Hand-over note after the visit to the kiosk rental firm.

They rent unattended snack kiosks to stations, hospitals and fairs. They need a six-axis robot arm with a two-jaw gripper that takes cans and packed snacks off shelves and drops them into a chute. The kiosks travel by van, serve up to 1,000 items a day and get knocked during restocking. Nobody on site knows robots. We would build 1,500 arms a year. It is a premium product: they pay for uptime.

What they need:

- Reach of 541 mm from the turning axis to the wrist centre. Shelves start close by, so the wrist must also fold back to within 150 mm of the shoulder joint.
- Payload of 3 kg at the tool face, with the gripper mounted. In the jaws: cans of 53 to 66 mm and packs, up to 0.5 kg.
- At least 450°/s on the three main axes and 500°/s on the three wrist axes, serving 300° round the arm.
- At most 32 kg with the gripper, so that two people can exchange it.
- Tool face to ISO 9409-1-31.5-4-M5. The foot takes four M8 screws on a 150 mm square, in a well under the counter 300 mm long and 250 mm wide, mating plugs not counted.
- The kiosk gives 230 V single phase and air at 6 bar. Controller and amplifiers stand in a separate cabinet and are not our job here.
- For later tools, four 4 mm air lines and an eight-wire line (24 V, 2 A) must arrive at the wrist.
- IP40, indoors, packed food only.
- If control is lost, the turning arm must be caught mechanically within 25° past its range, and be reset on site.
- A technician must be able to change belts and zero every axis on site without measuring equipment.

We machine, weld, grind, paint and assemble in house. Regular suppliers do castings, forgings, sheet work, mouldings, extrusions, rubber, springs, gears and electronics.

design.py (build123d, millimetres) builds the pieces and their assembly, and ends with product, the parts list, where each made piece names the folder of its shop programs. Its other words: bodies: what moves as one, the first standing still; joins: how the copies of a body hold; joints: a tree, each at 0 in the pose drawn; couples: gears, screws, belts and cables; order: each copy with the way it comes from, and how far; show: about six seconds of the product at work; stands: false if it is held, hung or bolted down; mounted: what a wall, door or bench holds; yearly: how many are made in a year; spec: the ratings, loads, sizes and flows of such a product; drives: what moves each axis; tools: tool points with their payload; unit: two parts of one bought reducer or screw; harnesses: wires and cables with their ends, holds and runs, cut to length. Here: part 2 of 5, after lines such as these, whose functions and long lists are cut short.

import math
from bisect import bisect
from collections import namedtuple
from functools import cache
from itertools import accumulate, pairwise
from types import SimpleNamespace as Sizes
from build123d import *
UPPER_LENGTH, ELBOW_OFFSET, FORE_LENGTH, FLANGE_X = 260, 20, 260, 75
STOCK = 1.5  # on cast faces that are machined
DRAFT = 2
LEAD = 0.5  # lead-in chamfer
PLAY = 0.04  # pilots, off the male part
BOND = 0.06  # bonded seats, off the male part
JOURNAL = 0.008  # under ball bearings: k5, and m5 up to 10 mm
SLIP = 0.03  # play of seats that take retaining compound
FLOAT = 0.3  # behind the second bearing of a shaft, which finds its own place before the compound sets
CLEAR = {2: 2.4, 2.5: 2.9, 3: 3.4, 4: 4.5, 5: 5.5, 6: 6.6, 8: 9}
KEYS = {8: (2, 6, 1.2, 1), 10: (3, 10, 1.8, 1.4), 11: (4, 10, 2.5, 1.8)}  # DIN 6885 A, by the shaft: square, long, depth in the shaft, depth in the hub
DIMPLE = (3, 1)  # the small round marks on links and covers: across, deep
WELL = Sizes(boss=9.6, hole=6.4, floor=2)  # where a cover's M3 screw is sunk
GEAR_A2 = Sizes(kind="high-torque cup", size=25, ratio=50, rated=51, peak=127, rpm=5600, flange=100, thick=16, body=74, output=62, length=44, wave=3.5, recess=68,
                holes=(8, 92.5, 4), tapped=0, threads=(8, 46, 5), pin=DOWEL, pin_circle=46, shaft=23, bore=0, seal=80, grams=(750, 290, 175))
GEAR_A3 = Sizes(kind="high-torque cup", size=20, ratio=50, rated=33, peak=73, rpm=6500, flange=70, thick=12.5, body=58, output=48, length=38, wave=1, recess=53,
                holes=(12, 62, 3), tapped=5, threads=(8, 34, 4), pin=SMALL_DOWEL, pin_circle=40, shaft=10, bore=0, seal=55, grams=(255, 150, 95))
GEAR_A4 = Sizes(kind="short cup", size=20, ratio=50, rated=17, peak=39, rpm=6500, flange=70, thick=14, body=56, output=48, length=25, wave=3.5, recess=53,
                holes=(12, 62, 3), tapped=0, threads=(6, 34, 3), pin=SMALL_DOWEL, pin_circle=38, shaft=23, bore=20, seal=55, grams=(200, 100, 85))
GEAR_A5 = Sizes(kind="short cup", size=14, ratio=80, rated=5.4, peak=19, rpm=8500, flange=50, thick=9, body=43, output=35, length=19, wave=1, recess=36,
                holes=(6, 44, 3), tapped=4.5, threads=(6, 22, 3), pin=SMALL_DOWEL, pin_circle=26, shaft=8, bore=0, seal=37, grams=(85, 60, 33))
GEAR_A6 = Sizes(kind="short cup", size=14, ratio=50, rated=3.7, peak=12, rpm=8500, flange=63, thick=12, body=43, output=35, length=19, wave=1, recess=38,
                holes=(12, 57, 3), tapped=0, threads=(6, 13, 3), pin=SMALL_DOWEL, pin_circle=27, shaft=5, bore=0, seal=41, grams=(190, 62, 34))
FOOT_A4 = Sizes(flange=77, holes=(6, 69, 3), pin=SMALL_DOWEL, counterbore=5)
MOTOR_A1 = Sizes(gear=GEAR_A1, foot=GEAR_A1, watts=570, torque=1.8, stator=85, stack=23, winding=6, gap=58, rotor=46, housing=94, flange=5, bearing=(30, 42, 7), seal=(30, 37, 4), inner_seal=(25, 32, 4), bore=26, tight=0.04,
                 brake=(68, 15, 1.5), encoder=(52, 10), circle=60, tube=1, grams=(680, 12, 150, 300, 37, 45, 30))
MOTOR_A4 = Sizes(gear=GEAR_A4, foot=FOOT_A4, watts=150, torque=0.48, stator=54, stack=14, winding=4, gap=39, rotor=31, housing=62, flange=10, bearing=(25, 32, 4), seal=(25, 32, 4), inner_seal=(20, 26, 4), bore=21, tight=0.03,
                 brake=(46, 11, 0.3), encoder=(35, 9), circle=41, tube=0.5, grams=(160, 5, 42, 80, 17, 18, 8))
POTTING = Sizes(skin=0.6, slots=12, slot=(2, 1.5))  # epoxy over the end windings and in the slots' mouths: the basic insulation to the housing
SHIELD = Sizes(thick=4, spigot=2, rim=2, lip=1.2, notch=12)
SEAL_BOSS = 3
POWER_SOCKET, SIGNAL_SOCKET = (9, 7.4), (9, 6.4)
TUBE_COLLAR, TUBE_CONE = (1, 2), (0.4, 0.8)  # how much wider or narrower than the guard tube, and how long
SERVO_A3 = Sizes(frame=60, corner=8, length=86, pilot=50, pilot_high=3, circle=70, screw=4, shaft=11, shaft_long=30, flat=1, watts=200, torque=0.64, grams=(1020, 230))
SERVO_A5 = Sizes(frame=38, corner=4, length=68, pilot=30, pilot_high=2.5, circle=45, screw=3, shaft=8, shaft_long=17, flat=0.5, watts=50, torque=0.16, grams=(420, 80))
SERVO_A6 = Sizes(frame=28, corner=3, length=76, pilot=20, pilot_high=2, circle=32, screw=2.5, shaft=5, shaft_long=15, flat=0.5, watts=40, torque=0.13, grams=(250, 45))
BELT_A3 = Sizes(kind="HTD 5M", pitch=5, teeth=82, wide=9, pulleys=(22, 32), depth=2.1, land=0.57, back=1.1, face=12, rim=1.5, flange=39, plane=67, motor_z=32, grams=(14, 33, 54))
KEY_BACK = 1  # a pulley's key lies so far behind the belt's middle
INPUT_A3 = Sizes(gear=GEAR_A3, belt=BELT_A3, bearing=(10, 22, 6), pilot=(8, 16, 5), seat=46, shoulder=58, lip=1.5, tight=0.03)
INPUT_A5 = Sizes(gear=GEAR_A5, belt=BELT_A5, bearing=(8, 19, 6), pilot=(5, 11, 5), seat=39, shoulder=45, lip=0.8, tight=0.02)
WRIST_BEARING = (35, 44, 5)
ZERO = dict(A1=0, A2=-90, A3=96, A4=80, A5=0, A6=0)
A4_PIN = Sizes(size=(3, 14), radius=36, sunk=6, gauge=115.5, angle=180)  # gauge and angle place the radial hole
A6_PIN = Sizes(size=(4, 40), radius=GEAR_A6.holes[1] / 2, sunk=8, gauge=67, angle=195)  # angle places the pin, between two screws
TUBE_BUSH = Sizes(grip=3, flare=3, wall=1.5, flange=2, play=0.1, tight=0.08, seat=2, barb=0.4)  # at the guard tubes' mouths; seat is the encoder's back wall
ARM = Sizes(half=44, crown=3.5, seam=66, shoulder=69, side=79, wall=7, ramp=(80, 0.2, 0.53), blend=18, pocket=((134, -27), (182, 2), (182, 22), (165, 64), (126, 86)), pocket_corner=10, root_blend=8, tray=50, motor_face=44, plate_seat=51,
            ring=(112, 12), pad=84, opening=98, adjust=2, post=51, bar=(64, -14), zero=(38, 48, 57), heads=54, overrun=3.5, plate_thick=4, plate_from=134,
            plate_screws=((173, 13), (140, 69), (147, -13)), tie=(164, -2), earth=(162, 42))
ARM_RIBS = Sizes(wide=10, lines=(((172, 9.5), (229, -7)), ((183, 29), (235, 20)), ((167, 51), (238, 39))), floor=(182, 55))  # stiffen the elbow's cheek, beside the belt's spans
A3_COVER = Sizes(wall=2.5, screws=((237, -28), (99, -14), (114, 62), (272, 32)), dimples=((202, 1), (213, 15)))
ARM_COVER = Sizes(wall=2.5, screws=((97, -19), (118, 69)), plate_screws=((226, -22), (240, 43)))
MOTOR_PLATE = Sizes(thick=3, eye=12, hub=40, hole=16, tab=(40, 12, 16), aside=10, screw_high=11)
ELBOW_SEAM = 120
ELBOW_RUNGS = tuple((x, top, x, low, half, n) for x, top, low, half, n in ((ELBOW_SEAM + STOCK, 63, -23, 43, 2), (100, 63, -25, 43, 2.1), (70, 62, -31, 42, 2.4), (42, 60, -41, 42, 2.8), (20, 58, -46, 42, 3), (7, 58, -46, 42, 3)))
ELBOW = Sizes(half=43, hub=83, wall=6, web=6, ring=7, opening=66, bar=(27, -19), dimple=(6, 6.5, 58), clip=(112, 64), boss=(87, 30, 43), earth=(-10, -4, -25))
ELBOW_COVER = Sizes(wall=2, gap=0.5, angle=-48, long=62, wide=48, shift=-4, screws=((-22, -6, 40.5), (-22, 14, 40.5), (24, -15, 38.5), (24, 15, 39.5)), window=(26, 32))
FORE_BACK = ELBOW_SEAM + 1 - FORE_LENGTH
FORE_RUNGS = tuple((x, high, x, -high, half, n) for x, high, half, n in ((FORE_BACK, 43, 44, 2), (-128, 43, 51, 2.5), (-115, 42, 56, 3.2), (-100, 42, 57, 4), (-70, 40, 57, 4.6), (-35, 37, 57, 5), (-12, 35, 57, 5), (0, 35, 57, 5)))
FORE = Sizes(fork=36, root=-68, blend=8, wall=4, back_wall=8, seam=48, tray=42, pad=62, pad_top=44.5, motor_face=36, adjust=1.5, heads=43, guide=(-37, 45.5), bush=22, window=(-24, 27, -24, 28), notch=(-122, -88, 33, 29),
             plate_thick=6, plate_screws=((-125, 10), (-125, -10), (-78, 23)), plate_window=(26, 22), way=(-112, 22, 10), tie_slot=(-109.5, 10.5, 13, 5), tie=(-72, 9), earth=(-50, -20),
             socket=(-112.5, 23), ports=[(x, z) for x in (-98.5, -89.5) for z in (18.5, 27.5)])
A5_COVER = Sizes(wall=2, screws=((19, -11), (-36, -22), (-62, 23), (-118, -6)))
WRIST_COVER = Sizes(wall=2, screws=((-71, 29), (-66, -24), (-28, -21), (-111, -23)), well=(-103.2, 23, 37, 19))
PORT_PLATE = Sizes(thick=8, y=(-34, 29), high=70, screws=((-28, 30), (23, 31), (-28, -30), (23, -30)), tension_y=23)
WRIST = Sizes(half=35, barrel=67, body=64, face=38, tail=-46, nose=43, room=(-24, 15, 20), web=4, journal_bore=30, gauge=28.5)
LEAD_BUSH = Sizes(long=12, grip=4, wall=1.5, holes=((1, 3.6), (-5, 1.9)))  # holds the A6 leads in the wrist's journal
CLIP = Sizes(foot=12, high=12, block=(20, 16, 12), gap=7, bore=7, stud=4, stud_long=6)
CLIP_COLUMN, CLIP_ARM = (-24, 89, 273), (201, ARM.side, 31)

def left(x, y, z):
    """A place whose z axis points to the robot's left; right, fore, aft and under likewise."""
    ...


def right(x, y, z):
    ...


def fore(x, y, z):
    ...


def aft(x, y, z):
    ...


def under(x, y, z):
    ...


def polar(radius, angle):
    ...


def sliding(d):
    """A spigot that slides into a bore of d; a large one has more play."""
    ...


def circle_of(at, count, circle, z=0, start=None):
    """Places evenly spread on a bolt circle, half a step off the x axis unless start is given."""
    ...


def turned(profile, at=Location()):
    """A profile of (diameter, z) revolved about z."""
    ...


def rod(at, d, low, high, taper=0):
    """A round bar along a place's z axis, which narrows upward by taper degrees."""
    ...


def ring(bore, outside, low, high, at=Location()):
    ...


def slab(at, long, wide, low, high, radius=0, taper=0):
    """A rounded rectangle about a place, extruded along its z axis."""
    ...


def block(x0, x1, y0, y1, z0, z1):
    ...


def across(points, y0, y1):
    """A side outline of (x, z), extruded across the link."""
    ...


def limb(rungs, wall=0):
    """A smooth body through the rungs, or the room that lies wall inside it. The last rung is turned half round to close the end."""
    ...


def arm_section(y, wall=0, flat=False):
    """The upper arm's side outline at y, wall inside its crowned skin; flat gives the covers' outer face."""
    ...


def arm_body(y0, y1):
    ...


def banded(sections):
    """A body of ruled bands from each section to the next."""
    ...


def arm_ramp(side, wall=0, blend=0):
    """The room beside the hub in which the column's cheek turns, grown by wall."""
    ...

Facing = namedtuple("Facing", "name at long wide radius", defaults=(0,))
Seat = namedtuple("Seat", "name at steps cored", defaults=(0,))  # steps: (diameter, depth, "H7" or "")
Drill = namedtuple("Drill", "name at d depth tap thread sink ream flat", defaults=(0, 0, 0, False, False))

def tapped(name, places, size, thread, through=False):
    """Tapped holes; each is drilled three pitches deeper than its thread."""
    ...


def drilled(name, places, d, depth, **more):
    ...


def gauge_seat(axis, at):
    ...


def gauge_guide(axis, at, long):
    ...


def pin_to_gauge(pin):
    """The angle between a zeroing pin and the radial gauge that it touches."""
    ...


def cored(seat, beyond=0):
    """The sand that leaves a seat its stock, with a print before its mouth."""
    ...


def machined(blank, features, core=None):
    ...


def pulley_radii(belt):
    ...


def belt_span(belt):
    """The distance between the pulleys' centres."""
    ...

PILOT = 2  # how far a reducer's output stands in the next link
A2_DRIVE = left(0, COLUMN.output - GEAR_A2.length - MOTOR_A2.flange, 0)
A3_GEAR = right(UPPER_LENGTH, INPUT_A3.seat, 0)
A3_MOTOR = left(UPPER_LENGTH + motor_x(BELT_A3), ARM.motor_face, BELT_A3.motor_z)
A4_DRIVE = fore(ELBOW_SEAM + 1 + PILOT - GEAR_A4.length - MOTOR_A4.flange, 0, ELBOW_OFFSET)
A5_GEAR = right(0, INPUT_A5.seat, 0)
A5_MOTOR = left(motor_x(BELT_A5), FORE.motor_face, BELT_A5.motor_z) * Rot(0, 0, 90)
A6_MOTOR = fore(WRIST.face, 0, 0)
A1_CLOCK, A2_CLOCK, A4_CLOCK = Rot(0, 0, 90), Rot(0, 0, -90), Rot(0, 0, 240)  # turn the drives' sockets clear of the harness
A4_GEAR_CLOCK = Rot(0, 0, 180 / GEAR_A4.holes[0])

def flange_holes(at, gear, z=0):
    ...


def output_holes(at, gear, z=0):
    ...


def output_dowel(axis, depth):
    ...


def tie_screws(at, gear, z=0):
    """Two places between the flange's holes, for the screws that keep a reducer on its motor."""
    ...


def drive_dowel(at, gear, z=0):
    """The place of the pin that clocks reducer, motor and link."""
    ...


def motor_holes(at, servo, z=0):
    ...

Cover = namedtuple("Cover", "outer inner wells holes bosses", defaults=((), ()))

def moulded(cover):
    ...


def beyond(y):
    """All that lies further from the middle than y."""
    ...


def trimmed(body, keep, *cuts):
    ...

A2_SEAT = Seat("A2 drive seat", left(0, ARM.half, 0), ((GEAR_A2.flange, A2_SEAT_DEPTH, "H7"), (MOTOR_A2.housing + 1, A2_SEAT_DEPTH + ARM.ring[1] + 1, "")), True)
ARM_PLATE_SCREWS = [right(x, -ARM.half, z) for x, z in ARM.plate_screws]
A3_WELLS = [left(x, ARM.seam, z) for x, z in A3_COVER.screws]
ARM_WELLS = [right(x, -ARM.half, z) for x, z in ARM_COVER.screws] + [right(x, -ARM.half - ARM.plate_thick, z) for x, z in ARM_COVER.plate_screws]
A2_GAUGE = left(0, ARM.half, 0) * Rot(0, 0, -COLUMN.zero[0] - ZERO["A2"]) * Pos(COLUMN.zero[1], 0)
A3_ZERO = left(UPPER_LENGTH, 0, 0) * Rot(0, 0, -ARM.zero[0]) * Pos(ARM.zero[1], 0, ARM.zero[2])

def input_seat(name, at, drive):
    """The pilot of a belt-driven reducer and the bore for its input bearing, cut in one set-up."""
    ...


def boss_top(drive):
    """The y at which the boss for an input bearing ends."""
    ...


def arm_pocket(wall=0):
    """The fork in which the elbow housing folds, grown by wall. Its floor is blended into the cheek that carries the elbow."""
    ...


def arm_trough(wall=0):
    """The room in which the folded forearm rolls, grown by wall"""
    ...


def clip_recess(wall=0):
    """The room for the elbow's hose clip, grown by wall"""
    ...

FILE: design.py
def arm_rib(start, end):
    with BuildPart() as rib:
        with BuildSketch(Plane.XZ.offset(1 - ARM.tray)):
            SlotCenterPoint((Vector(start) + Vector(end)) / 2, end, ARM_RIBS.wide)
        extrude(amount=ARM.tray - 1 - ARM.seam - STOCK)
    return rib.part


@cache
def arm_skin():
    with BuildPart() as skin:
        add(arm_body(-ARM.half - STOCK, ARM.seam + STOCK))
        add(arm_ramp(1, blend=ARM.blend), mode=Mode.SUBTRACT)
        add(slab(A3_ZERO * Pos(-4, 0), 16, 16, ARM.half - ARM.zero[2], 0, 3, DRAFT))
    return skin.part


@cache
def arm_core():
    (start, skew, _), (root, floor) = ARM.ramp, ARM_RIBS.floor
    elbow, pad = left(UPPER_LENGTH, 0, 0), SERVO_A3.frame + 2
    with BuildPart() as core:
        add(banded([arm_section(y, ARM.wall) for y in (-60, -22, 12, 47, 80)]))
        add(arm_ramp(1, ARM.wall - 2, ARM.blend), mode=Mode.SUBTRACT)
        add(across([(-80, -80), (start + ARM.wall - 80 * skew, -80), (start + ARM.wall + 90 * skew, 90), (-80, 90)], -70, 5 - ARM.half), mode=Mode.SUBTRACT)  # right wall of the neck
        add(block(60, 330, ARM.half + 1, ARM.tray, -80, 100), mode=Mode.SUBTRACT)  # floor of the belt tray
        add(arm_pocket(5), mode=Mode.SUBTRACT)
        add([arm_trough(5), clip_recess(4), rod(A2_GAUGE, 14, -10, 0)], mode=Mode.SUBTRACT)
        add(rod(A2_DRIVE, ARM.ring[0], -ARM.ring[1], 30), mode=Mode.SUBTRACT)
        add([rod(elbow, ARM.pad + 8, ARM.half, floor), block(root, UPPER_LENGTH, ARM.half + 1, floor, -80, 100)], mode=Mode.SUBTRACT)  # thicker under the reducer and along the cheek
        add([arm_rib(*line) for line in ARM_RIBS.lines], mode=Mode.SUBTRACT)
        add(rod(elbow, INPUT_A3.bearing[1] + 12, ARM.half, boss_top(INPUT_A3)), mode=Mode.SUBTRACT)
        add(slab(A3_MOTOR, pad - 2, pad - 2, -STOCK, ARM.plate_seat - ARM.motor_face, 9), mode=Mode.SUBTRACT)
        add(slab(A3_MOTOR * Pos(ARM.post + 4, MOTOR_PLATE.aside), 8, 14, 2, BELT_A3.plane - ARM.motor_face, 2), mode=Mode.SUBTRACT)  # the tension screw bears on this post
        add([rod(at, 11, ARM.tray - ARM.seam - 1, 20) for at in A3_WELLS], mode=Mode.SUBTRACT)
        add([rod(at, 12, -13, 20) for at in ARM_PLATE_SCREWS], mode=Mode.SUBTRACT)
        add([rod(at, 10, -10, 20) for at in ARM_WELLS[:2]], mode=Mode.SUBTRACT)
        add([slab(Pos(ARM.bar[0] + x, ARM.bar[1]), 6, 8, -70, 80, 2) for x in (-12, 12)] + [rod(fore(*ARM.bar, -5), 6, -12, 12)], mode=Mode.SUBTRACT)  # bridge for the harness tie
        add(slab(A3_MOTOR, pad, pad, -SERVO_A3.length - 8, -STOCK - 0.5, SERVO_A3.corner + 1))
        add(arm_pocket() - rod(elbow, ARM.pad, ARM.half - STOCK, ARM.tray))
        add([arm_trough() & block(0, UPPER_LENGTH, -ARM.half, ARM.half, -60, 0), clip_recess()])
        add([rod(at, MOTOR_PLATE.eye + 3, 0, 20) for at in motor_holes(A3_MOTOR, SERVO_A3, ARM.plate_seat - ARM.motor_face)])  # drill, key and motor plate pass the ramp
        add(cored(A2_SEAT, 3))
        add(rod(right(0, 0, 0), ARM.opening, 30, 60))
        with BuildSketch(Plane(A3_MOTOR).offset(-5)):  # the motor's pilot slides in here
            SlotCenterToCenter(2 * ARM.adjust, SERVO_A3.pilot + 2)
        extrude(amount=15)
    return core.part


def arm_features():
    pad = SERVO_A3.frame + 2
    return [
        Facing("Right face", right(65, -ARM.half, 12), 244, 138),
        Facing("Reducer pad", right(UPPER_LENGTH, ARM.half, 0), ARM.pad + 4, ARM.pad + 4, 10),
        Facing("Motor pad", A3_MOTOR * Rot(180, 0, 0), pad, pad, 10),
        input_seat("A3 reducer seat", right(UPPER_LENGTH, ARM.half, 0), INPUT_A3),
        *drilled("Reducer screws", flange_holes(A3_GEAR, GEAR_A3), CLEAR[3], ARM.heads - INPUT_A3.seat + 1.5),
        *tapped("Side plate screws", ARM_PLATE_SCREWS, 4, 8),
        *tapped("Cable cover screws", ARM_WELLS[:2], 3, 6),
        Facing("Belt cover rim", left(196, ARM.seam, 17), 226, 122),
        A2_SEAT,
        *tapped("Drive screws", flange_holes(A2_DRIVE, GEAR_A2), 4, ARM.ring[1], True),
        Drill("Drive dowel", drive_dowel(A2_DRIVE * A2_CLOCK, GEAR_A2), GEAR_A2.pin[0] + 0.1, 4),
        gauge_seat("A2", A2_GAUGE),
        *drilled("Motor screws, with room to tension the belt", motor_holes(A3_MOTOR, SERVO_A3, ARM.plate_seat - ARM.motor_face), SERVO_A3.screw + 2 * ARM.adjust, 8),
        *tapped("Belt cover screws", A3_WELLS, 3, 6),
        *drilled("Counterbores", flange_holes(left(UPPER_LENGTH, ARM.seam, 0), GEAR_A3), 6, ARM.seam - ARM.heads, flat=True),
        gauge_guide("A3", A3_ZERO, ARM.zero[2] - ARM.half),
    ]


def arm_jig_holes():
    return [Drill("Sight hole of the A3 guide", A3_ZERO * fore(4, 0, ARM.tray - ARM.zero[2]), 3, 4)]


def make_upper_arm():
    return machined(arm_skin(), arm_features() + arm_jig_holes(), arm_core())


def arm_shell(side, levels, wall, wells, holes=()):
    """A cover that carries the arm's skin on through the levels, and ends in a bevel and a flat."""
    outer = banded([arm_section(side * y) for y in levels] + [arm_section(side * ARM.side, flat=True)])
    inside = [levels[0] - 1, *levels[1:-1], levels[-1] - wall / 2]
    inner = banded([arm_section(side * y, wall) for y in inside] + [arm_section(side * (ARM.side - wall), wall / 3, flat=True)])
    return Cover(outer - Pos(-ARM.ramp[2], -side, 0) * arm_ramp(side), inner - arm_ramp(side, wall), wells, holes)


def a3_cover():
    dimples = [rod(left(x, ARM.side, z), DIMPLE[0], -DIMPLE[1], 5, -10) for x, z in A3_COVER.dimples]
    return arm_shell(1, (ARM.seam, ARM.shoulder), A3_COVER.wall, A3_WELLS, [rod(left(*CLIP_ARM), CLEAR[CLIP.stud], -A3_COVER.wall - 0.5, 5), *dimples])


def make_a3_cover():
    return moulded(a3_cover())


def arm_cable_cover():
    return arm_shell(-1, (ARM.half, ARM.shoulder), ARM_COVER.wall, ARM_WELLS)


def make_arm_cable_cover():
    return moulded(arm_cable_cover())


# ================================================================ elbow housing
A3_OUTPUT_Y = INPUT_A3.seat - GEAR_A3.length
A3_POCKET = Seat("A3 output seat", left(0, ELBOW.half, 0), ((GEAR_A3.flange + 4, ELBOW.half - INPUT_A3.seat + GEAR_A3.thick + 1, ""), (GEAR_A3.body + 2, ELBOW.half - A3_OUTPUT_Y - PILOT, ""), (GEAR_A3.output, ELBOW.half - A3_OUTPUT_Y, "H7")), True)
A4_DEPTH = ELBOW_SEAM - A4_DRIVE.position.X
A4_SEAT = Seat("A4 drive seat", fore(ELBOW_SEAM, 0, ELBOW_OFFSET), ((FOOT_A4.flange, A4_DEPTH, "H7"), (MOTOR_A4.housing + 1, A4_DEPTH + ELBOW.ring + 1, "")), True)
HATCH = Pos(ELBOW_RUNGS[-1][0], 0, (ELBOW_RUNGS[-1][1] + ELBOW_RUNGS[-1][3]) / 2) * Rot(0, ELBOW_COVER.angle, 0) * Pos(0, ELBOW_COVER.shift)
HATCH_WELLS = [Pos(*spot) for spot in ELBOW_COVER.screws]
CLIP_ELBOW = Pos(ELBOW.clip[0], 0, ELBOW.clip[1])
A3_GAUGE = left(0, ELBOW.half, 0) * Rot(0, 0, -ARM.zero[0] - ZERO["A3"]) * Pos(ARM.zero[1], 0)
ELBOW_EARTH = right(*ELBOW.earth)
ELBOW_BOSS = left(ELBOW.boss[0], ELBOW.boss[2], ELBOW.boss[1])
A4_GAUGE = fore(A4_PIN.gauge, 0, ELBOW_OFFSET) * Rot(0, 0, A4_PIN.angle) * fore(ELBOW.half + 0.5, 0, 0)


@cache
def elbow_skin():
    with BuildPart() as skin:
        add(limb(ELBOW_RUNGS))
        add(turned([(0, -ELBOW.half), (ELBOW.hub - 2, -ELBOW.half), (ELBOW.hub, 0), (ELBOW.hub - 2, ELBOW.half), (0, ELBOW.half)], left(0, 0, 0)))
        add(rod(CLIP_ELBOW, CLIP.foot + 1.5, -4, 0, 10))
        add(rod(ELBOW_BOSS, 11, -10, 0, 6))
        add(slab(A3_GAUGE * Pos(-5, 0), 21, 11, -26, 0, 4, DRAFT))
    return skin.part


@cache
def elbow_core():
    axis, gap, back = left(0, 0, 0), ELBOW_COVER.gap, A3_OUTPUT_Y - ELBOW.web - 1
    with BuildPart() as core:
        add(limb(ELBOW_RUNGS, ELBOW.wall))
        add(rod(A4_DRIVE, 100, -ELBOW.ring, 40), mode=Mode.SUBTRACT)
        add(turned([(0, back), (GEAR_A3.output + 8, back), (GEAR_A3.body + 10, back + 6), (GEAR_A3.body + 10, 22), (ELBOW.hub + 4, 27), (ELBOW.hub + 4, 50), (0, 50)], axis), mode=Mode.SUBTRACT)
        add(rod(ELBOW_EARTH, 11, -12, 0, DRAFT), mode=Mode.SUBTRACT)
        add([turned([(0, -9), (7, -9), (13, -7), (26, 1), (26, 15), (0, 15)], HATCH * at) for at in HATCH_WELLS], mode=Mode.SUBTRACT)  # flared, as the hoses slide over them
        add(rod(right(0, 0, 0), ELBOW.opening, 20, 58))
        add(slab(right(ELBOW.bar[0], 0, ELBOW.bar[1]), 7, 6, -30, ELBOW.half - ELBOW.wall, 2), mode=Mode.SUBTRACT)  # bar for the harness tie
        add(cored(A4_SEAT, 3))
        add(rod(A4_SEAT.at, 100, STOCK, 16))  # print before the A4 face
        add(cored(A3_POCKET))
        add(slab(HATCH, *ELBOW_COVER.window, 30, 60, 5))
        add(slab(HATCH, ELBOW_COVER.long + 2 * gap, ELBOW_COVER.wide + 2 * gap, 20, 68, 6) - limb(ELBOW_RUNGS, ELBOW_COVER.wall + gap))
    return core.part


def elbow_features():
    return [
        A3_POCKET,
        *drilled("A3 output screws", output_holes(left(0, A3_OUTPUT_Y, 0), GEAR_A3), CLEAR[4], ELBOW.web + 2),
        output_dowel("A3", ELBOW.web + 2),
        gauge_seat("A3", A3_GAUGE),
        Drill("Centre of the side boss", ELBOW_BOSS, 4, 2),
        *drilled("Spot faces", output_holes(right(0, A3_OUTPUT_Y - ELBOW.web, 0), GEAR_A3), 9, 0, flat=True),
        *tapped("Earth screw", [ELBOW_EARTH], 4, 7),
        gauge_guide("A4", A4_GAUGE, ELBOW.half + 0.5 - FOOT_A4.flange / 2),
        Facing("A4 face", A4_SEAT.at, 92, 92),
        A4_SEAT,
        *tapped("Drive screws", flange_holes(A4_DRIVE, FOOT_A4), 3, ELBOW.ring, True),
        Drill("Drive dowel", drive_dowel(A4_DRIVE * A4_CLOCK, FOOT_A4), FOOT_A4.pin[0] + 0.1, 3),
        *tapped("Hose clip", [CLIP_ELBOW], CLIP.stud, 8, True),
        Drill("Dimple", Pos(*ELBOW.dimple), *DIMPLE),
    ]


def hatch_features():
    return [*[Seat("Cover boss seats", HATCH * at * Pos(0, 0, 7), ((WELL.boss + 1.4, 7, ""),)) for at in HATCH_WELLS], *tapped("Cover screws", [HATCH * at for at in HATCH_WELLS], 3, 5.5)]


def make_elbow_housing():
    return machined(elbow_skin(), elbow_features() + hatch_features(), elbow_core())


def elbow_cover():
    outer = trimmed(HATCH.inverse() * limb(ELBOW_RUNGS), slab(Location(), ELBOW_COVER.long, ELBOW_COVER.wide, 20, 68, 5.5, 0.6))
    return Cover(outer, HATCH.inverse() * limb(ELBOW_RUNGS, ELBOW_COVER.wall), HATCH_WELLS)


def make_elbow_cover():
    return moulded(elbow_cover())


# ================================================================ forearm
FORE_PLATE_SCREWS = [right(x, -FORE.fork, z) for x, z in FORE.plate_screws]
A5_WELLS = [left(x, FORE.seam, z) for x, z in A5_COVER.screws]
WRIST_WELLS = [right(x, -FORE.fork - FORE.plate_thick, z) for x, z in WRIST_COVER.screws]
A4_ZERO = fore(FORE_BACK, 0, 0) * under(*polar(A4_PIN.radius, A4_PIN.angle + ZERO["A4"] + pin_to_gauge(A4_PIN)), 0)
A5_ZERO = left(*FORE.guide, 0)
A5_HEADS = flange_holes(left(0, FORE.heads, 0), GEAR_A5)
PORT_SCREWS = [fore(FORE.root, y, z) for y, z in PORT_PLATE.screws]


@cache
def forearm_skin():
    return trimmed(limb(FORE_RUNGS), block(-200, 100, -FORE.fork - STOCK, FORE.seam + STOCK, -60, 60))


@cache
def forearm_core():
    wrist, wall, pad = left(0, 0, 0), FORE.wall, SERVO_A5.frame + 1
    y0, y1, z0, z1 = FORE.window
    x0, x1, notch_y, notch_z = FORE.notch
    fork = block(FORE.root, 60, -60, FORE.fork + 1, -60, 60)
    with BuildPart() as core:
        add(limb(FORE_RUNGS, wall))
        add(block(FORE_BACK - 5, FORE_BACK + FORE.back_wall + 1, -70, 70, -60, 60), mode=Mode.SUBTRACT)
        add(block(FORE.root - wall, 60, -70, FORE.tray, -60, 60), mode=Mode.SUBTRACT)
        add(block(FORE_BACK, 0, FORE.fork + 1, FORE.tray, -60, 60), mode=Mode.SUBTRACT)  # floor of the belt tray
        add(slab(A5_MOTOR, pad - 1, pad - 1, -STOCK, 3, 8), mode=Mode.SUBTRACT)
        add([rod(wrist, FORE.pad + 6, FORE.fork, FORE.pad_top), rod(A5_ZERO, 10, -5, 0)], mode=Mode.SUBTRACT)
        add(rod(wrist, INPUT_A5.bearing[1] + 8, FORE.fork, boss_top(INPUT_A5) + STOCK), mode=Mode.SUBTRACT)
        add([rod(at, 10, FORE.tray - FORE.seam - 1, 20) for at in A5_WELLS], mode=Mode.SUBTRACT)
        add([rod(at, 15, -11, 30) for at in FORE_PLATE_SCREWS], mode=Mode.SUBTRACT)
        add(block(x0 - wall, x1 + wall, notch_y - wall, 70, notch_z - wall, 60), mode=Mode.SUBTRACT)
        add(fork.fillet(FORE.blend, fork.edges().filter_by(Axis.Z).sort_by_distance((FORE.root, FORE.fork, 0))[:1]) - rod(wrist, FORE.pad, FORE.fork - STOCK, FORE.tray))
        add(slab(fore(FORE.root, (y0 + y1) / 2, (z0 + z1) / 2), y1 - y0, z1 - z0, -wall - 2, 5, 5))  # a driver reaches the A4 screws
        add(slab(Pos((x0 + x1) / 2, notch_y + 15), x1 - x0, 30, notch_z, 60, 4))
        add(block(x0, 0, notch_y, FORE.fork, 48, 60))  # ties the notch's sand to the core
        add(rod(aft(FORE_BACK, 0, 0), FORE.bush - 2 * STOCK, -12, 5))
        add(block(FORE_BACK - 15, FORE_BACK, -55, 55, -55, 55))  # print behind the A4 face
    return core.part


def forearm_features():
    pad = SERVO_A5.frame + 1
    return [
        Facing("Right face", right((FORE_BACK + FORE.root) / 2, -FORE.fork, 0), FORE.root - FORE_BACK + 4, 84),
        Facing("Reducer pad", right(0, FORE.fork, 0), FORE.pad + 4, FORE.pad + 4, 8),
        Facing("Motor pad", A5_MOTOR * Rot(180, 0, 0), pad, pad, 8),
        input_seat("A5 reducer seat", right(0, FORE.fork, 0), INPUT_A5),
        *drilled("Reducer screws", flange_holes(A5_GEAR, GEAR_A5), CLEAR[3], FORE.pad_top - INPUT_A5.seat + 0.5),
        *tapped("Bearing plate screws", FORE_PLATE_SCREWS, 4, 7),
        Facing("Belt cover rim", left(-52, FORE.seam, 0), 172, 80),
        Seat("Top of the bearing boss", left(0, boss_top(INPUT_A5) + 2, 0), ((INPUT_A5.bearing[1] + 11, 2, ""),)),
        Seat("Motor pilot, with room to tension the belt", A5_MOTOR * Pos(0, 0, FORE.tray - FORE.motor_face), ((SERVO_A5.pilot + 2 * FORE.adjust, 8, ""),)),
        *drilled("Motor screws", motor_holes(A5_MOTOR, SERVO_A5, FORE.tray - FORE.motor_face), SERVO_A5.screw + FORE.adjust + 0.5, 8),
        *tapped("Belt cover screws", A5_WELLS, 3, 5.5),
        *drilled("Counterbores", flange_holes(left(0, FORE.seam, 0), GEAR_A5), 6, FORE.seam - FORE.heads, flat=True),
        gauge_guide("A5", A5_ZERO, FORE.guide[1] - FORE.fork),
        Seat("A4 output seat", aft(FORE_BACK, 0, 0), ((GEAR_A4.output, PILOT, "H7"), (FORE.bush, FORE.back_wall + 2, "")), FORE.bush - 2 * STOCK),
        *drilled("A4 output screws", output_holes(aft(FORE_BACK + PILOT, 0, 0), GEAR_A4), CLEAR[3], FORE.back_wall),
        output_dowel("A4", FORE.back_wall),
        Drill("A4 zeroing pin", A4_ZERO, A4_PIN.size[0], A4_PIN.sunk + 1, ream=True),
        *drilled("Spot faces", output_holes(fore(FORE_BACK + FORE.back_wall, 0, 0), GEAR_A4), 7, 0, flat=True),
    ]


def forearm_jig_holes():
    return tapped("Port plate screws", PORT_SCREWS, 3, FORE.wall + 0.5, True)


def make_forearm():
    return machined(forearm_skin(), forearm_features() + forearm_jig_holes(), forearm_core())


def a5_cover():
    return Cover(trimmed(limb(FORE_RUNGS), beyond(FORE.seam)), trimmed(limb(FORE_RUNGS, A5_COVER.wall), beyond(FORE.seam - 1)), A5_WELLS)


def make_a5_cover():
    return moulded(a5_cover())


def wrist_cover():
    def end(x):
        return Pos(x, -FORE.fork) * Rot(0, 0, 2) * block(-30, 0, -50, 50, -60, 60)

    outer = trimmed(limb(FORE_RUNGS), beyond(-FORE.fork), end(FORE_BACK + 0.2))
    inner = trimmed(limb(FORE_RUNGS, WRIST_COVER.wall), beyond(1 - FORE.fork), end(FORE_BACK + 0.2 + WRIST_COVER.wall))
    (x, z, long, high), wall = WRIST_COVER.well, 0.8 * WRIST_COVER.wall
    well = right(x, -FORE.fork - FORE.plate_thick, z)
    return Cover(outer, inner, WRIST_WELLS, [slab(well, long, high, -0.5, 20, 5, -1)], [slab(well, long + 2 * wall, high + 2 * wall, 0, 20, 5 + wall, -1)])


def make_wrist_cover():
    return moulded(wrist_cover())


# ================================================================ wrist body
A5_OUTPUT_Y = INPUT_A5.seat - GEAR_A5.length
A5_POCKET = Seat("A5 output seat", left(0, WRIST.half, 0), ((GEAR_A5.flange + 2, WRIST.half - INPUT_A5.seat + GEAR_A5.thick + 1, ""), (GEAR_A5.body + 2, WRIST.half - A5_OUTPUT_Y - PILOT, ""), (GEAR_A5.output, WRIST.half - A5_OUTPUT_Y, "H7")), True)
A6_SEAT = Seat("A6 housing seat", A6_MOTOR, ((WRIST.nose, 12, "H7"),), True)
A5_GAUGE = Rot(0, -ZERO["A5"], 0) * left(FORE.guide[0], WRIST.gauge, 0)
A6_ZERO = Pos(*polar(A6_PIN.radius, A6_PIN.angle))
JOURNAL_END = FORE.fork + WRIST_BEARING[2]

def journal_profile():
    """The turned journal for the support bearing, from its end to the barrel's face, as (diameter, distance to the right)."""
    d = WRIST_BEARING[0] + JOURNAL
    return [(d - 2 * LEAD, JOURNAL_END), (d, JOURNAL_END - LEAD), (d, FORE.fork), (d + 2, FORE.fork), (d + 2, WRIST.half)]


@cache
def wrist_skin():
    narrow, journal = WRIST.barrel - 2.5, WRIST_BEARING[0] + 2 * STOCK + 2
    with BuildPart() as skin:
        with BuildSketch() as side:
            Polygon((WRIST.tail, 0), (WRIST.face + STOCK, 0), (WRIST.face + STOCK, WRIST.body / 2), (10, WRIST.body / 2), (WRIST.tail + 2.5, WRIST.body / 2 - 3), align=None)
            fillet(side.vertices().sort_by(Axis.X)[1], 10)
        revolve(axis=Axis.X)
        add(turned([(0, -WRIST.half), (narrow, -WRIST.half), (WRIST.barrel, 0), (narrow, WRIST.half + STOCK), (journal + 1, WRIST.half + STOCK), (journal, JOURNAL_END + STOCK), (0, JOURNAL_END + STOCK)], right(0, 0, 0)))
    return skin.part


@cache
def wrist_core():
    y0, y1, half = WRIST.room
    with BuildPart() as core:
        add(turned([(0, WRIST.tail + 5), (2 * half + 2, WRIST.tail + 5), (2 * half + 8, WRIST.tail + 10), (-2 * y0 + 4, WRIST.face - 11), (0, WRIST.face - 11)], fore(0, 0, 0)))
        add(turned([(0, 0), (-2 * y0 + 2, 0), (-2 * y0 + 2, -y0), (-2 * y0 - 8, WRIST.half - 5), (0, WRIST.half - 5)], right(0, 0, 0)))
        add(block(-60, 60, y1 - 0.5, 60, -60, 60), mode=Mode.SUBTRACT)  # web under the A5 output
        add(cored(A6_SEAT, 3))
        add(rod(A6_MOTOR, 80, STOCK, 16))  # print before the A6 face
        add(cored(A5_POCKET))
        add(rod(right(0, 0, 0), WRIST.journal_bore - 2 * STOCK, 0, 56))
    return core.part


def wrist_features():
    return [
        A5_POCKET,
        *drilled("A5 output screws", output_holes(left(0, A5_OUTPUT_Y, 0), GEAR_A5), CLEAR[3], WRIST.web + 1.5),
        output_dowel("A5", WRIST.web + 2.5),
        Drill("Spot face", A5_GAUGE, 6.5, 0, flat=True),
        gauge_seat("A5", A5_GAUGE),
        Seat("Cable way", right(0, -JOURNAL_END, 0), ((WRIST.journal_bore, JOURNAL_END - 18, ""),), True),
        *drilled("Counterbores", output_holes(right(0, A5_OUTPUT_Y - WRIST.web, 0), GEAR_A5), 6.5, 0, flat=True),
        Facing("A6 face", A6_MOTOR, WRIST.body + 4, WRIST.body + 4),
        A6_SEAT,
        *tapped("A6 drive screws", flange_holes(A6_MOTOR, GEAR_A6), 3, 8),
        Drill("A6 zeroing pin", A6_MOTOR * A6_ZERO, A6_PIN.size[0], A6_PIN.sunk + 1, ream=True),
    ]


def make_wrist_body():
    with BuildPart() as body:
        add(machined(wrist_skin(), wrist_features(), wrist_core()))
        add(turned([(0, JOURNAL_END), *journal_profile(), (100, WRIST.half), (100, 60), (0, 60)], right(0, 0, 0)), mode=Mode.SUBTRACT)
    return body.part


# ================================================================ strain wave units, bought
def gear_levels(gear):
    """Pitch circle of the teeth, width of the mesh, start of the output ring, end of the wave generator's seat, middle of the rollers."""
    start, mesh = gear.length - 2 * gear.threads[2] - 1, round(gear.size * 0.3)
    return gear.size * 2.54, mesh, start, min(start - (6.5 if gear.bore else 2), gear.wave + mesh + 4), (start + gear.length - 3) / 2


def make_circular_spline(gear, tied=False):
    pitch, mesh, start, _, rollers = gear_levels(gear)
    end, race, flange = gear.length - PILOT - 1, gear.output + 0.4, sliding(gear.flange)
    groove = [(gear.seal - 0.4, 0), (gear.seal - 0.4, 0.8), (gear.seal + 2.4, 0.8), (gear.seal + 2.4, 0)]
    outside = [(flange - 1, 0), (flange, 0.5), (flange, gear.thick), (gear.body, gear.thick), (gear.body, end - 0.5), (gear.body - 1, end)]
    inside = [(race, end), (race, rollers + 1.5), (race + 3, rollers), (race, rollers - 1.5), (race, start + 0.3), (max(pitch, race) + 1.5, start + 0.3), (max(pitch, race) + 1.5, gear.wave + mesh),
              (pitch + 0.3, gear.wave + mesh), (pitch + 0.3, min(2, gear.wave)), (gear.recess, min(2, gear.wave)), (gear.recess, 0)]
    with BuildPart() as housing:
        add(turned(groove + outside + inside))
        for d, deep in ((gear.holes[2], gear.thick), (CLEAR[gear.holes[2]], gear.thick - gear.tapped)):
            add([rod(at, d, 0, deep) for at in flange_holes(Location(), gear)], mode=Mode.SUBTRACT)
        if gear is GEAR_A6:
            add(rod(A6_ZERO, A6_PIN.size[0] + 0.1, 0, gear.thick), mode=Mode.SUBTRACT)
        if tied:
            with Locations(tie_screws(Location(), gear, gear.thick)):
                Hole(CLEAR[3] / 2, gear.thick)
            with Locations(drive_dowel(Location(), gear, gear.thick)):
                Hole(gear.pin[0] / 2 + 0.05, gear.thick)
    return housing.part


def make_flexspline(gear, pilot=None):
    pitch, _, start, _, rollers = gear_levels(gear)
    d = gear.output - PLAY
    cup = [(gear.bore, start - 1), (pitch - 1.2, start - 1), (pitch - 1.2, gear.wave), (pitch, gear.wave), (pitch, start)]
    output = [(d, start), (d, rollers - 1.4), (d + 2.8, rollers), (d, rollers + 1.4), (d, gear.length - 0.4), (d - 0.8, gear.length), (gear.bore, gear.length)]
    with BuildPart() as spline:
        add(turned(cup + output))
        with Locations(output_holes(Location(), gear, gear.length)):
            Hole(gear.threads[2] / 2, 2 * gear.threads[2])
        with Locations((gear.pin_circle / 2, 0, gear.length)):
            Hole((gear.pin[0] + SLIP) / 2, gear.pin[1] / 2 + 1)
        if gear.bore:  # the guard tube's collar stops in here
            add(rod(Location(), gear.bore + TUBE_COLLAR[0] + 0.2, gear.length - TUBE_COLLAR[1] - 0.5, gear.length), mode=Mode.SUBTRACT)
        if pilot:
            floor = start - 1 + pilot[2] + FLOAT
            add(turned([(0, start - 1), (pilot[1] + 1, start - 1), (pilot[1] + SLIP, start - LEAD), (pilot[1] + SLIP, floor), (0, floor)]), mode=Mode.SUBTRACT)
    return spline.part


def make_wave_generator(gear, seal=None):
    pitch, mesh, _, hub, _ = gear_levels(gear)
    top = hub + 0.5 + seal[2] if seal else hub
    seat = [(seal[1] + 1, top), (seal[1], top - LEAD), (seal[1], hub + 0.5), (gear.shaft, hub + 0.5)] if seal else [(gear.shaft, top)]
    return turned([(gear.shaft, gear.wave), (pitch - 1.5, gear.wave), (pitch - 1.5, gear.wave + mesh), (gear.shaft + 8, gear.wave + mesh), (gear.shaft + 8, top), *seat])


A6_GRUB = fore(GEAR_A6.shaft / 2 + 4, 0, gear_levels(GEAR_A6)[3] - 2)


def make_a6_wave_generator():
    """The motor's shaft stops on the floor of its bore, and a set screw bears on the shaft's flat."""
    hub = gear_levels(GEAR_A6)[3]
    with BuildPart() as generator:
        add(make_wave_generator(GEAR_A6))
        add(ring(2, GEAR_A6.shaft + 8, hub, hub + 1))
        with Locations(A6_GRUB):
            Hole(1.5, 5)
    return generator.part


def make_o_ring(gear):
    with BuildPart() as seal:
        Torus((gear.seal + 1) / 2, 0.5)
    return seal.part


# ================================================================ frameless motors of A1, A2 and A4
def motor_levels(motor):
    """The z of each face along a frameless motor."""
    z = Sizes(front=motor.flange - 2)
    z.wall = z.front - motor.bearing[2]
    z.top = z.wall - 1 - motor.winding
    z.bottom = z.top - motor.stack
    z.end = z.bottom - motor.winding - 1 - SHIELD.spigot
    z.shield = z.end - SHIELD.thick
    z.rim = z.shield - SHIELD.rim
    z.rear = z.shield + SHIELD.lip + FLOAT
    z.brake = z.shield - motor.brake[1]
    z.ring = z.brake - 2
    z.tail = z.brake - motor.encoder[1]
    z.back = z.tail + (TUBE_BUSH.grip if motor.bore else 1)
    return z


def shoulder(bearing):
    """The diameter that lies between a bearing's two rings."""
    return round((bearing[0] + bearing[1]) / 2 + 0.1)


def shield_screws(motor, at, z):
    return circle_of(at * under(0, 0, z), 4, (motor.housing + motor.stator) / 2)


def brake_screws(motor, at, z):
    return circle_of(at * under(0, 0, z), 3, motor.circle)


def motor_housing_profile(motor):
    z, gear, top = motor_levels(motor), motor.gear, motor.flange + SEAL_BOSS
    seal, bearing, spigot, flange = motor.seal[1], motor.bearing[1] + SLIP, gear.recess - PLAY, sliding(motor.foot.flange)
    return [(seal + 1, top), (seal + 6, top), (seal + 6, motor.flange + 1.5), (spigot - 0.8, motor.flange + 1.5), (spigot, motor.flange + 1.1), (spigot, motor.flange), (flange, motor.flange), (flange, LEAD), (flange - 1, 0),
            (motor.housing, 0), (motor.housing, z.end), (motor.stator + 1, z.end), (motor.stator, z.end + LEAD), (motor.stator, z.top), (motor.stator - 2, z.top), (motor.stator - 2, z.wall),
            (bearing + 1, z.wall), (bearing, z.wall + LEAD), (bearing, z.front), (shoulder(motor.bearing) - 1, z.front), (shoulder(motor.bearing) - 1, top - motor.seal[2]), (seal, top - motor.seal[2]), (seal, top - LEAD)]


def motor_housing_features(motor):
    """With the reducer off, longer screws in its threads draw the housing out of its seat."""
    gear, foot, face = motor.gear, motor.foot, Pos(0, 0, motor.flange)
    if foot is gear:
        for_reducer = tapped("Tie screws", tie_screws(face, gear), 3, motor.flange, True)
    else:
        for_reducer = drilled("Counterbores", flange_holes(face, foot), 6, foot.counterbore, flat=True) + tapped("Reducer screws", flange_holes(face * A4_GEAR_CLOCK, gear), 3, 7)
    return [*tapped("End shield screws", shield_screws(motor, Location(), motor_levels(motor).end), 2, 5),
            *drilled("Flange holes", flange_holes(face, foot), CLEAR[foot.holes[2]], motor.flange + 0.5),
            *for_reducer,
            Drill("Dowel", drive_dowel(face, foot), foot.pin[0], motor.flange + 1.5, ream=True)]


def make_motor_housing(motor):
    return machined(turned(motor_housing_profile(motor)), motor_housing_features(motor))


def end_shield_profile(motor):
    z, bearing, spigot = motor_levels(motor), motor.bearing[1] + SLIP, sliding(motor.stator)
    top = max(z.rear + motor.bearing[2], z.end + SHIELD.spigot + 0.5)
    return [(bearing + 1, top), (bearing + 5, top), (bearing + 5, z.end + SHIELD.spigot), (spigot - 0.8, z.end + SHIELD.spigot), (spigot, z.end + SHIELD.spigot - 0.4), (spigot, z.end), (motor.housing, z.end),
            (motor.housing, z.rim + LEAD), (motor.housing - 1, z.rim), (motor.brake[0] + 1, z.rim), (motor.brake[0], z.rim + LEAD), (motor.brake[0], z.shield),
            (shoulder(motor.bearing), z.shield), (shoulder(motor.bearing), z.rear - FLOAT), (bearing, z.rear - FLOAT), (bearing, top - LEAD)]


def lead_notch(motor):
    """How near the axis the end shield is notched for the stator's connector."""
    return motor.brake[0] / 2 - 2.5


def end_shield_features(motor):
    z = motor_levels(motor)
    return [*drilled("Shield screws", shield_screws(motor, Location(), z.rim), CLEAR[2], z.end - z.rim + 0.5), *tapped("Brake screws", brake_screws(motor, Location(), z.shield), 2.5, SHIELD.thick + SHIELD.spigot, True)]


def make_end_shield(motor):
    with BuildPart() as shield:
        add(machined(turned(end_shield_profile(motor)), end_shield_features(motor)))
        with BuildSketch(Plane.XY.offset(motor_levels(motor).rim)), Locations((lead_notch(motor), 0)):
            RectangleRounded(30, SHIELD.notch, 3, align=(Align.MIN, Align.CENTER))
        extrude(amount=SHIELD.rim + SHIELD.thick + SHIELD.spigot, mode=Mode.SUBTRACT)
    return shield.part


def brake_bore(motor):
    return motor.gear.shaft + 1


def rotor_seats(motor):
    """The ground diameters under wave generator, bearings, magnets, brake disc and encoder ring."""
    return motor.gear.shaft + motor.tight, motor.bearing[0] + JOURNAL, motor.rotor - BOND, brake_bore(motor) + motor.tight, motor.gear.shaft - SLIP


def rotor_shaft_profile(motor):
    z, wave, collar = motor_levels(motor), motor.flange + motor.gear.wave, motor.bearing[0] + 2
    top, rear, (hub, journal, magnets, disc, tail) = motor.flange + gear_levels(motor.gear)[3], z.rear + motor.bearing[2], rotor_seats(motor)
    return [(motor.bore, top), (hub - 0.6, top), (hub, top - 0.3), (hub, wave), (journal - 0.6, wave), (journal, wave - 0.8), (journal, z.wall), (collar, z.wall), (collar, z.top + 2), (motor.rotor + 3, z.top + 2),
            (motor.rotor + 3, z.top), (magnets, z.top), (magnets, z.bottom + LEAD), (magnets - 1, z.bottom), (collar, z.bottom), (collar, rear), (journal, rear), (journal, z.shield + LEAD), (journal - 0.3, z.shield),
            (disc, z.shield), (disc, z.ring + LEAD), (disc - 0.3, z.ring), (tail, z.ring), (tail, z.back + 0.8), (tail - 0.6, z.back + 0.5), (motor.bore, z.back + 0.5)]


def make_rotor_shaft(motor):
    return machined(turned(rotor_shaft_profile(motor)), [])


def motor_sockets(motor):
    """The ends of a frameless motor's three sockets. Those of A2 are plugged from the side, so that its leads stay inside the arm."""
    z = motor_levels(motor)
    return Sizes(power=under(motor.brake[0] / 2 + 4, 0, z.rim - 9) * Rot(0, 0, 90), brake=Rot(0, 0, 30 if motor.bore else 66) * under(motor.brake[0] / 2 + 2.5, 0, z.brake + 1) * Rot(0, 0, 90),
                 encoder=Rot(0, 0, -28 if motor.bore else 17) * under(motor.encoder[0] / 2 + 2.5, 0, z.tail) * Rot(0, 0, 90))


def slot_mouths(motor):
    z = motor_levels(motor)
    return [slab(Rot(0, 0, k * 360 / POTTING.slots) * Pos(motor.gap / 2, 0), *POTTING.slot, z.bottom, z.top) for k in range(POTTING.slots)]


def make_stator(motor):
    z, power = motor_levels(motor), motor_sockets(motor).power
    with BuildPart() as stator:
        add(ring(motor.gap, motor.stator - BOND, z.bottom, z.top))
        add(ring(motor.gap + 1.5, motor.stator - 4, z.bottom - motor.winding, z.top + motor.winding))
        add(slot_mouths(motor), mode=Mode.SUBTRACT)
        add(block(lead_notch(motor) + 1, lead_notch(motor) + 5, -3, 3, z.end - 2, z.bottom - 1))  # sleeved leads
        add(slab(power, *POWER_SOCKET, power.position.Z - z.end + 0.5, 0))
    return stator.part


def make_potting(motor):
    z, skin = motor_levels(motor), POTTING.skin
    with BuildPart() as resin:
        add(ring(motor.gap + 1.5 - 2 * skin, motor.stator - 4 + 2 * skin, z.bottom - motor.winding - skin, z.top + motor.winding + skin))
        add(make_stator(motor), mode=Mode.SUBTRACT)
    return resin.part


def make_magnet_ring(motor):
    return ring(motor.rotor, motor.gap - 1.2, motor_levels(motor).bottom, motor_levels(motor).top)


def make_brake(motor):
    z, d, hub, room = motor_levels(motor), motor.brake[0] - PLAY, brake_bore(motor) + 5, motor.circle - 4
    with BuildPart() as brake:
        add(turned([(hub, z.shield), (d, z.shield), (d, z.brake), (hub, z.brake), (hub, z.shield - 4.2), (room, z.shield - 4.2), (room, z.shield - 1.8), (hub, z.shield - 1.8)]))
        add(slab(motor_sockets(motor).brake, *SIGNAL_SOCKET, -7, 0))
        with Locations(brake_screws(motor, Location(), z.brake)):
            Hole(CLEAR[2.5] / 2)
    return brake.part


def make_brake_disc(motor):
    z, bore = motor_levels(motor).shield, brake_bore(motor)
    return turned([(bore, z), (bore + 1, z), (bore + 4, z - 0.6), (bore + 4, z - 2), (motor.circle - 5, z - 2), (motor.circle - 5, z - 4), (bore + 4, z - 4), (bore + 4, z - 9), (bore, z - 9)])


def bush_hole(motor):
    return motor.gear.bore + 2 * TUBE_BUSH.wall


def make_encoder(motor):
    """Its spigot centres it in the brake, and the end shield's rim centres the brake."""
    z, d, bore, spigot = motor_levels(motor), motor.encoder[0], brake_bore(motor) + 1, brake_bore(motor) + 5 - PLAY
    back, floor = (bush_hole(motor), z.tail + TUBE_BUSH.seat) if motor.bore else (0, z.back)  # the blind kind keeps the harness off the end of a solid shaft
    with BuildPart() as reader:
        add(turned([(bore, z.brake + 1.5), (spigot - 0.6, z.brake + 1.5), (spigot, z.brake + 1.2), (spigot, z.brake), (motor.brake[0], z.brake), (motor.brake[0], z.brake - 1.5), (d, z.brake - 1.5), (d, z.tail + 1), (d - 2, z.tail),
                    (back, z.tail), (back, floor), (d - 3, floor), (d - 3, z.brake - 1.5), (bore, z.brake - 1.5)]))
        add(slab(motor_sockets(motor).encoder, *SIGNAL_SOCKET, 1 - motor.encoder[1], 0))
        with Locations(brake_screws(motor, Location(), z.brake)):
            Hole(CLEAR[2.5] / 2)
    return reader.part


def make_encoder_ring(motor):
    return ring(motor.gear.shaft, motor.encoder[0] - 4, motor_levels(motor).back + 0.5, motor_levels(motor).ring)


def guard_tube_levels(motor):
    """The tube's tail, the two faces of its collar, and its head, which at A1 stands above the output for a bush."""
    face = motor.flange + motor.gear.length - 0.5
    return motor_levels(motor).tail - 0.5, face - TUBE_COLLAR[1], face, face + (TUBE_BUSH.grip + 1.5) * (motor is MOTOR_A1)


def make_guard_tube(motor):
    (tail, low, high, head), d, bore, collar = guard_tube_levels(motor), motor.gear.bore - SLIP, motor.gear.bore - 2 * motor.tube, motor.gear.bore + TUBE_COLLAR[0]
    neck = [(d, high), (d, head)] if head > high else []
    return machined(turned([(bore, tail), (d - TUBE_CONE[0], tail), (d, tail + TUBE_CONE[1]), (d, low), (collar, low), (collar, high), *neck, (bore, head)]), [])


def tube_bush_profile(motor):
    """A plain bearing for the guard tube's tail, with a rounded mouth for the harness. Its barb snaps in behind the encoder's back wall, and the tube then keeps it from closing."""
    bush, bore, runs = TUBE_BUSH, motor.gear.bore - 2 * motor.tube, motor.gear.bore + TUBE_BUSH.play
    (tip, barb, spigot, flange), catch = (bush_hole(motor) + more for more in (-0.2, bush.barb, bush.tight, 2 * bush.flange)), bush.seat + bush.play
    return [(runs + 0.6, bush.grip), (tip, bush.grip), (barb, catch + 0.1), (barb, catch), (spigot, catch), (spigot, 0), (flange, 0), (flange, LEAD - bush.flare), (flange - 1, -bush.flare),
            (bore + 2.4, -bush.flare), (bore + 0.7, 0.5 - bush.flare), (bore, 1.4 - bush.flare), (bore, -1), (runs, -1), (runs, bush.grip - 0.3)]


def make_tube_bush(motor):
    return machined(turned(tube_bush_profile(motor)), [])


def make_mouth_bush(motor):
    d, bore, grip, flare, wall = motor.gear.bore, motor.gear.bore - 2 * motor.tube, TUBE_BUSH.grip, TUBE_BUSH.flare, TUBE_BUSH.wall
    return turned([(0.97 * d, -grip), (d + 2 * wall, -grip), (d + 2 * wall, flare - 0.5), (d + 2 * wall - 1, flare), (bore + 1.6, flare), (bore + 0.4, flare - 1), (bore, 1), (bore, 0), (0.97 * d, 0)])


def make_shaft_seal(seal):
    bore, outside, wide = seal[0] - 0.4, seal[1] + 0.2, seal[2]  # lip and rim as moulded, before they are squeezed
    return turned([(bore, 0), (outside, 0), (outside, wide), (outside - 2, wide), (outside - 2, 1), (bore + 2, 1), (bore + 2, wide - 1), (bore, wide - 1)])


def make_inner_ring(bearing):
    bore, outside, wide = bearing
    return ring(bore, bore + 0.32 * (outside - bore), 0, wide)


def make_outer_ring(bearing):
    bore, outside, wide = bearing
    gap, face = bore + 0.32 * (outside - bore) + 0.1, outside - 0.32 * (outside - bore)
    return turned([(face, 0), (outside, 0), (outside, wide), (face, wide), (face, wide - 0.3), (gap, wide - 0.3), (gap, 0.3), (face, 0.3)])


# ================================================================ servo motors and belts of A3, A5 and A6
def servo_sockets(servo):
    """The mouths of the power and the encoder socket: in the tail, or on the A6 motor's right side."""
    if servo is SERVO_A6:
        power, encoder = (aft(-servo.frame / 2, 0, x - WRIST.face) for x, _ in LEAD_BUSH.holes)
        return Sizes(power=power, encoder=encoder)
    return Sizes(power=under(0, 4, -servo.length), encoder=under(0, -5, -servo.length))


def servo_rotor_profile(servo, gap):
    """Magnets, brake disc and encoder disc on the shaft, or the room round them."""
    profile = []
    for d, front, back in ((0.45, 0.16, 0.54), (0.7, 0.66, 0.69), (0.5, 0.85, 0.87)):
        front, back = -round(front * servo.length) + gap, -round(back * servo.length) - gap
        profile += [(servo.shaft + gap, front), (round(d * servo.frame) + 2 * gap, front), (round(d * servo.frame) + 2 * gap, back), (servo.shaft + gap, back)]
    return [(0, servo.shaft_long), (servo.shaft + gap - 0.6, servo.shaft_long), (servo.shaft + gap, servo.shaft_long - 0.3)] + profile[:-1] + [(0, back)]


def make_servo_case(servo):
    with BuildPart() as case:
        with BuildSketch():
            RectangleRounded(servo.frame, servo.frame, servo.corner)
        extrude(amount=-servo.length)
        with BuildSketch(Plane.XY.offset(-9), Plane.XY.offset(-round(0.8 * servo.length))):  # joints of flange and encoder cap
            Rectangle(servo.frame + 2, servo.frame + 2)
            RectangleRounded(servo.frame - 1, servo.frame - 1, servo.corner, mode=Mode.SUBTRACT)
        extrude(amount=-1, mode=Mode.SUBTRACT)
        add(rod(Location(), servo.pilot - PLAY, 0, servo.pilot_high))
        add(turned(servo_rotor_profile(servo, 0.3)), mode=Mode.SUBTRACT)
        with Locations(motor_holes(Location(), servo)):
            Hole(servo.screw / 2, 8)
    return case.part


def make_key(shaft):
    square, long, _, _ = KEYS[shaft]
    with BuildPart() as key:
        with BuildSketch():
            SlotOverall(long, square, rotation=90)
        extrude(amount=square)
    return key.part


def key_seat(shaft, z):
    """The middle of a keyway's floor. It lies opposite the flat for the set screw."""
    return aft(KEYS[shaft][2] - shaft / 2, 0, z)


def make_servo_rotor(servo, pulley=None):
    with BuildPart() as rotor:
        add(turned(servo_rotor_profile(servo, -SLIP)))
        if servo.flat:
            add(block(servo.shaft / 2 - servo.flat, servo.shaft, -10, 10, servo.shaft_long / 2, servo.shaft_long), mode=Mode.SUBTRACT)
        if pulley:
            add(key_seat(servo.shaft, pulley - KEY_BACK) * make_key(servo.shaft), mode=Mode.SUBTRACT)
    return rotor.part


def belt_run(belt):
    """The angle at which the belt's upper span leaves both pulleys, and that span's length."""
    (small, large), span = pulley_radii(belt), belt_span(belt)
    return math.acos((small - large) / span), math.sqrt(span**2 - (large - small) ** 2)


def make_pulley(belt, bore, flanged):
    radius, teeth, (leaves, straight) = pulley_radii(belt)[not flanged], belt.pulleys[not flanged], belt_run(belt)
    tips, half, first = radius - belt.land, belt.face / 2 + belt.rim, leaves + (0 if flanged else straight / radius)
    with BuildPart() as pulley:
        with BuildSketch():
            Circle(tips)
            with PolarLocations(tips, teeth, math.degrees(first) + 180 / teeth):
                Polygon((0.3, 0.35 * belt.pitch), (-belt.depth - 0.3, 0.18 * belt.pitch), (-belt.depth - 0.3, -0.18 * belt.pitch), (0.3, -0.35 * belt.pitch), align=None, mode=Mode.SUBTRACT)
        extrude(amount=belt.face / 2, both=True)
        if flanged:
            with Locations((0, 0, half - belt.rim / 2), (0, 0, belt.rim / 2 - half)):
                Cylinder(belt.flange / 2, belt.rim)
        Hole(bore / 2)
        add(slab(Pos(-bore / 2, 0), 2 * KEYS[bore][3], KEYS[bore][0], -half, half), mode=Mode.SUBTRACT)
        add(rod(fore(0, 0, 0), grub(belt)[0], 0, belt.flange), mode=Mode.SUBTRACT)
    return pulley.part


def grub(belt):
    """Size and length of a pulley's set screw."""
    return (4, 10) if belt is BELT_A3 else (3, 4)


def make_belt(belt):
    (small, large), span, (leaves, straight) = pulley_radii(belt), belt_span(belt), belt_run(belt)
    long, far = belt.teeth * belt.pitch, straight + large * leaves

    def point(s, h):
        """The place s along the pitch line and h outside it; the two halves mirror each other about the line of centres."""
        s = (far - s + long / 2) % long - long / 2
        share = min(max((abs(s) - large * leaves) / straight, 0), 1)
        x, y = polar(large + (small - large) * share + h, math.degrees(min(abs(s) / large, leaves) + max(abs(s) - far, 0) / small))
        return span * (1 - share) + x, math.copysign(y, s)

    tooth = [(0.24, 0), (0.33, belt.depth), (0.67, belt.depth), (0.76, 0)]
    back = [point(s, belt.back) for s in (0, straight, far, 2 * far - straight, 2 * far, far + long / 2, 0)]
    with BuildPart() as loop:
        with BuildSketch():
            with BuildLine():
                for k in (0, 3):
                    Line(back[k : k + 2])
                    ThreePointArc(back[k + 1 : k + 4])
            make_face()
            Polygon([point((k + u) * belt.pitch, -belt.land - depth) for k in range(belt.teeth) for u, depth in tooth][::-1], align=None, mode=Mode.SUBTRACT)
        extrude(amount=belt.wide / 2, both=True)
    return loop.part


def input_shaft_end(drive):
    return drive.seat - drive.belt.plane - drive.belt.face / 2


def input_seats(drive):
    """The ground diameters under pilot bearing, wave generator, main bearing and pulley."""
    return drive.pilot[0] + JOURNAL, drive.gear.shaft + drive.tight, drive.bearing[0] + JOURNAL, drive.bearing[0] - SLIP


def pilot_z(drive):
    return gear_levels(drive.gear)[2] - 1


def input_shaft_profile(drive):
    (pilot, wave, journal, pulley), neck, collar = input_seats(drive), drive.pilot[0] + 1.5, drive.bearing[0] + 2
    end, back, hub, top = input_shaft_end(drive), drive.seat - drive.shoulder + drive.bearing[2], gear_levels(drive.gear)[3], pilot_z(drive) + drive.pilot[2]
    return [(0, top), (pilot - 0.8, top), (pilot, top - 0.4), (pilot, pilot_z(drive)), (neck, pilot_z(drive)), (neck, hub + 0.8), (wave, hub), (wave, drive.gear.wave), (collar, drive.gear.wave),
            (collar, back), (journal, back), (journal, back - drive.bearing[2]), (pulley, back - drive.bearing[2]), (pulley, end + 0.4), (pulley - 0.8, end), (0, end)]


def input_shaft_flat(drive):
    """The flat for the pulley's set screw: distance from the axis, length."""
    return drive.bearing[0] / 2 - 0.5, drive.belt.face - 1


def input_key_seat(drive):
    return key_seat(drive.bearing[0], drive.seat - drive.belt.plane + KEY_BACK)


def make_input_shaft(drive):
    x, long = input_shaft_flat(drive)
    with BuildPart() as shaft:
        add(turned(input_shaft_profile(drive)))
        with Locations((x, 0, input_shaft_end(drive))):
            Box(5, 10, long, align=(Align.MIN, Align.CENTER, Align.MIN), mode=Mode.SUBTRACT)
        add(input_key_seat(drive) * make_key(drive.bearing[0]), mode=Mode.SUBTRACT)
    return shaft.part


TENSION_HOLE = fore(MOTOR_PLATE.tab[0], MOTOR_PLATE.aside, MOTOR_PLATE.screw_high)


def motor_plate_flat(tab_end):
    with BuildSketch() as flat:
        SlotCenterToCenter(SERVO_A3.circle, MOTOR_PLATE.eye, rotation=135)
        Circle(MOTOR_PLATE.hub / 2)
        with Locations((0, MOTOR_PLATE.aside)):
            Rectangle(tab_end, MOTOR_PLATE.tab[1], align=(Align.MIN, Align.CENTER))
        Circle(MOTOR_PLATE.hole / 2, mode=Mode.SUBTRACT)
        with Locations(motor_holes(Location(), SERVO_A3)):
            Circle(CLEAR[SERVO_A3.screw] / 2, mode=Mode.SUBTRACT)
    return flat.sketch


def flange(at, thick, wide, leg, angle=90, radius=None):
    """A bend, of one thickness' radius unless given, and its straight leg. It starts at a place on the sheet's underside, runs along x and folds up."""
    outer = thick + (radius or thick)
    with BuildPart() as bent:
        with BuildSketch(Plane.YZ):
            Rectangle(wide, thick, align=(Align.CENTER, Align.MIN))
        revolve(axis=Axis((0, 0, outer), (0, -1, 0)), revolution_arc=angle)
        add(Pos(0, 0, outer) * Rot(0, -angle, 0) * block(0, leg, -wide / 2, wide / 2, -outer, thick - outer))
    return at * bent.part.solid()
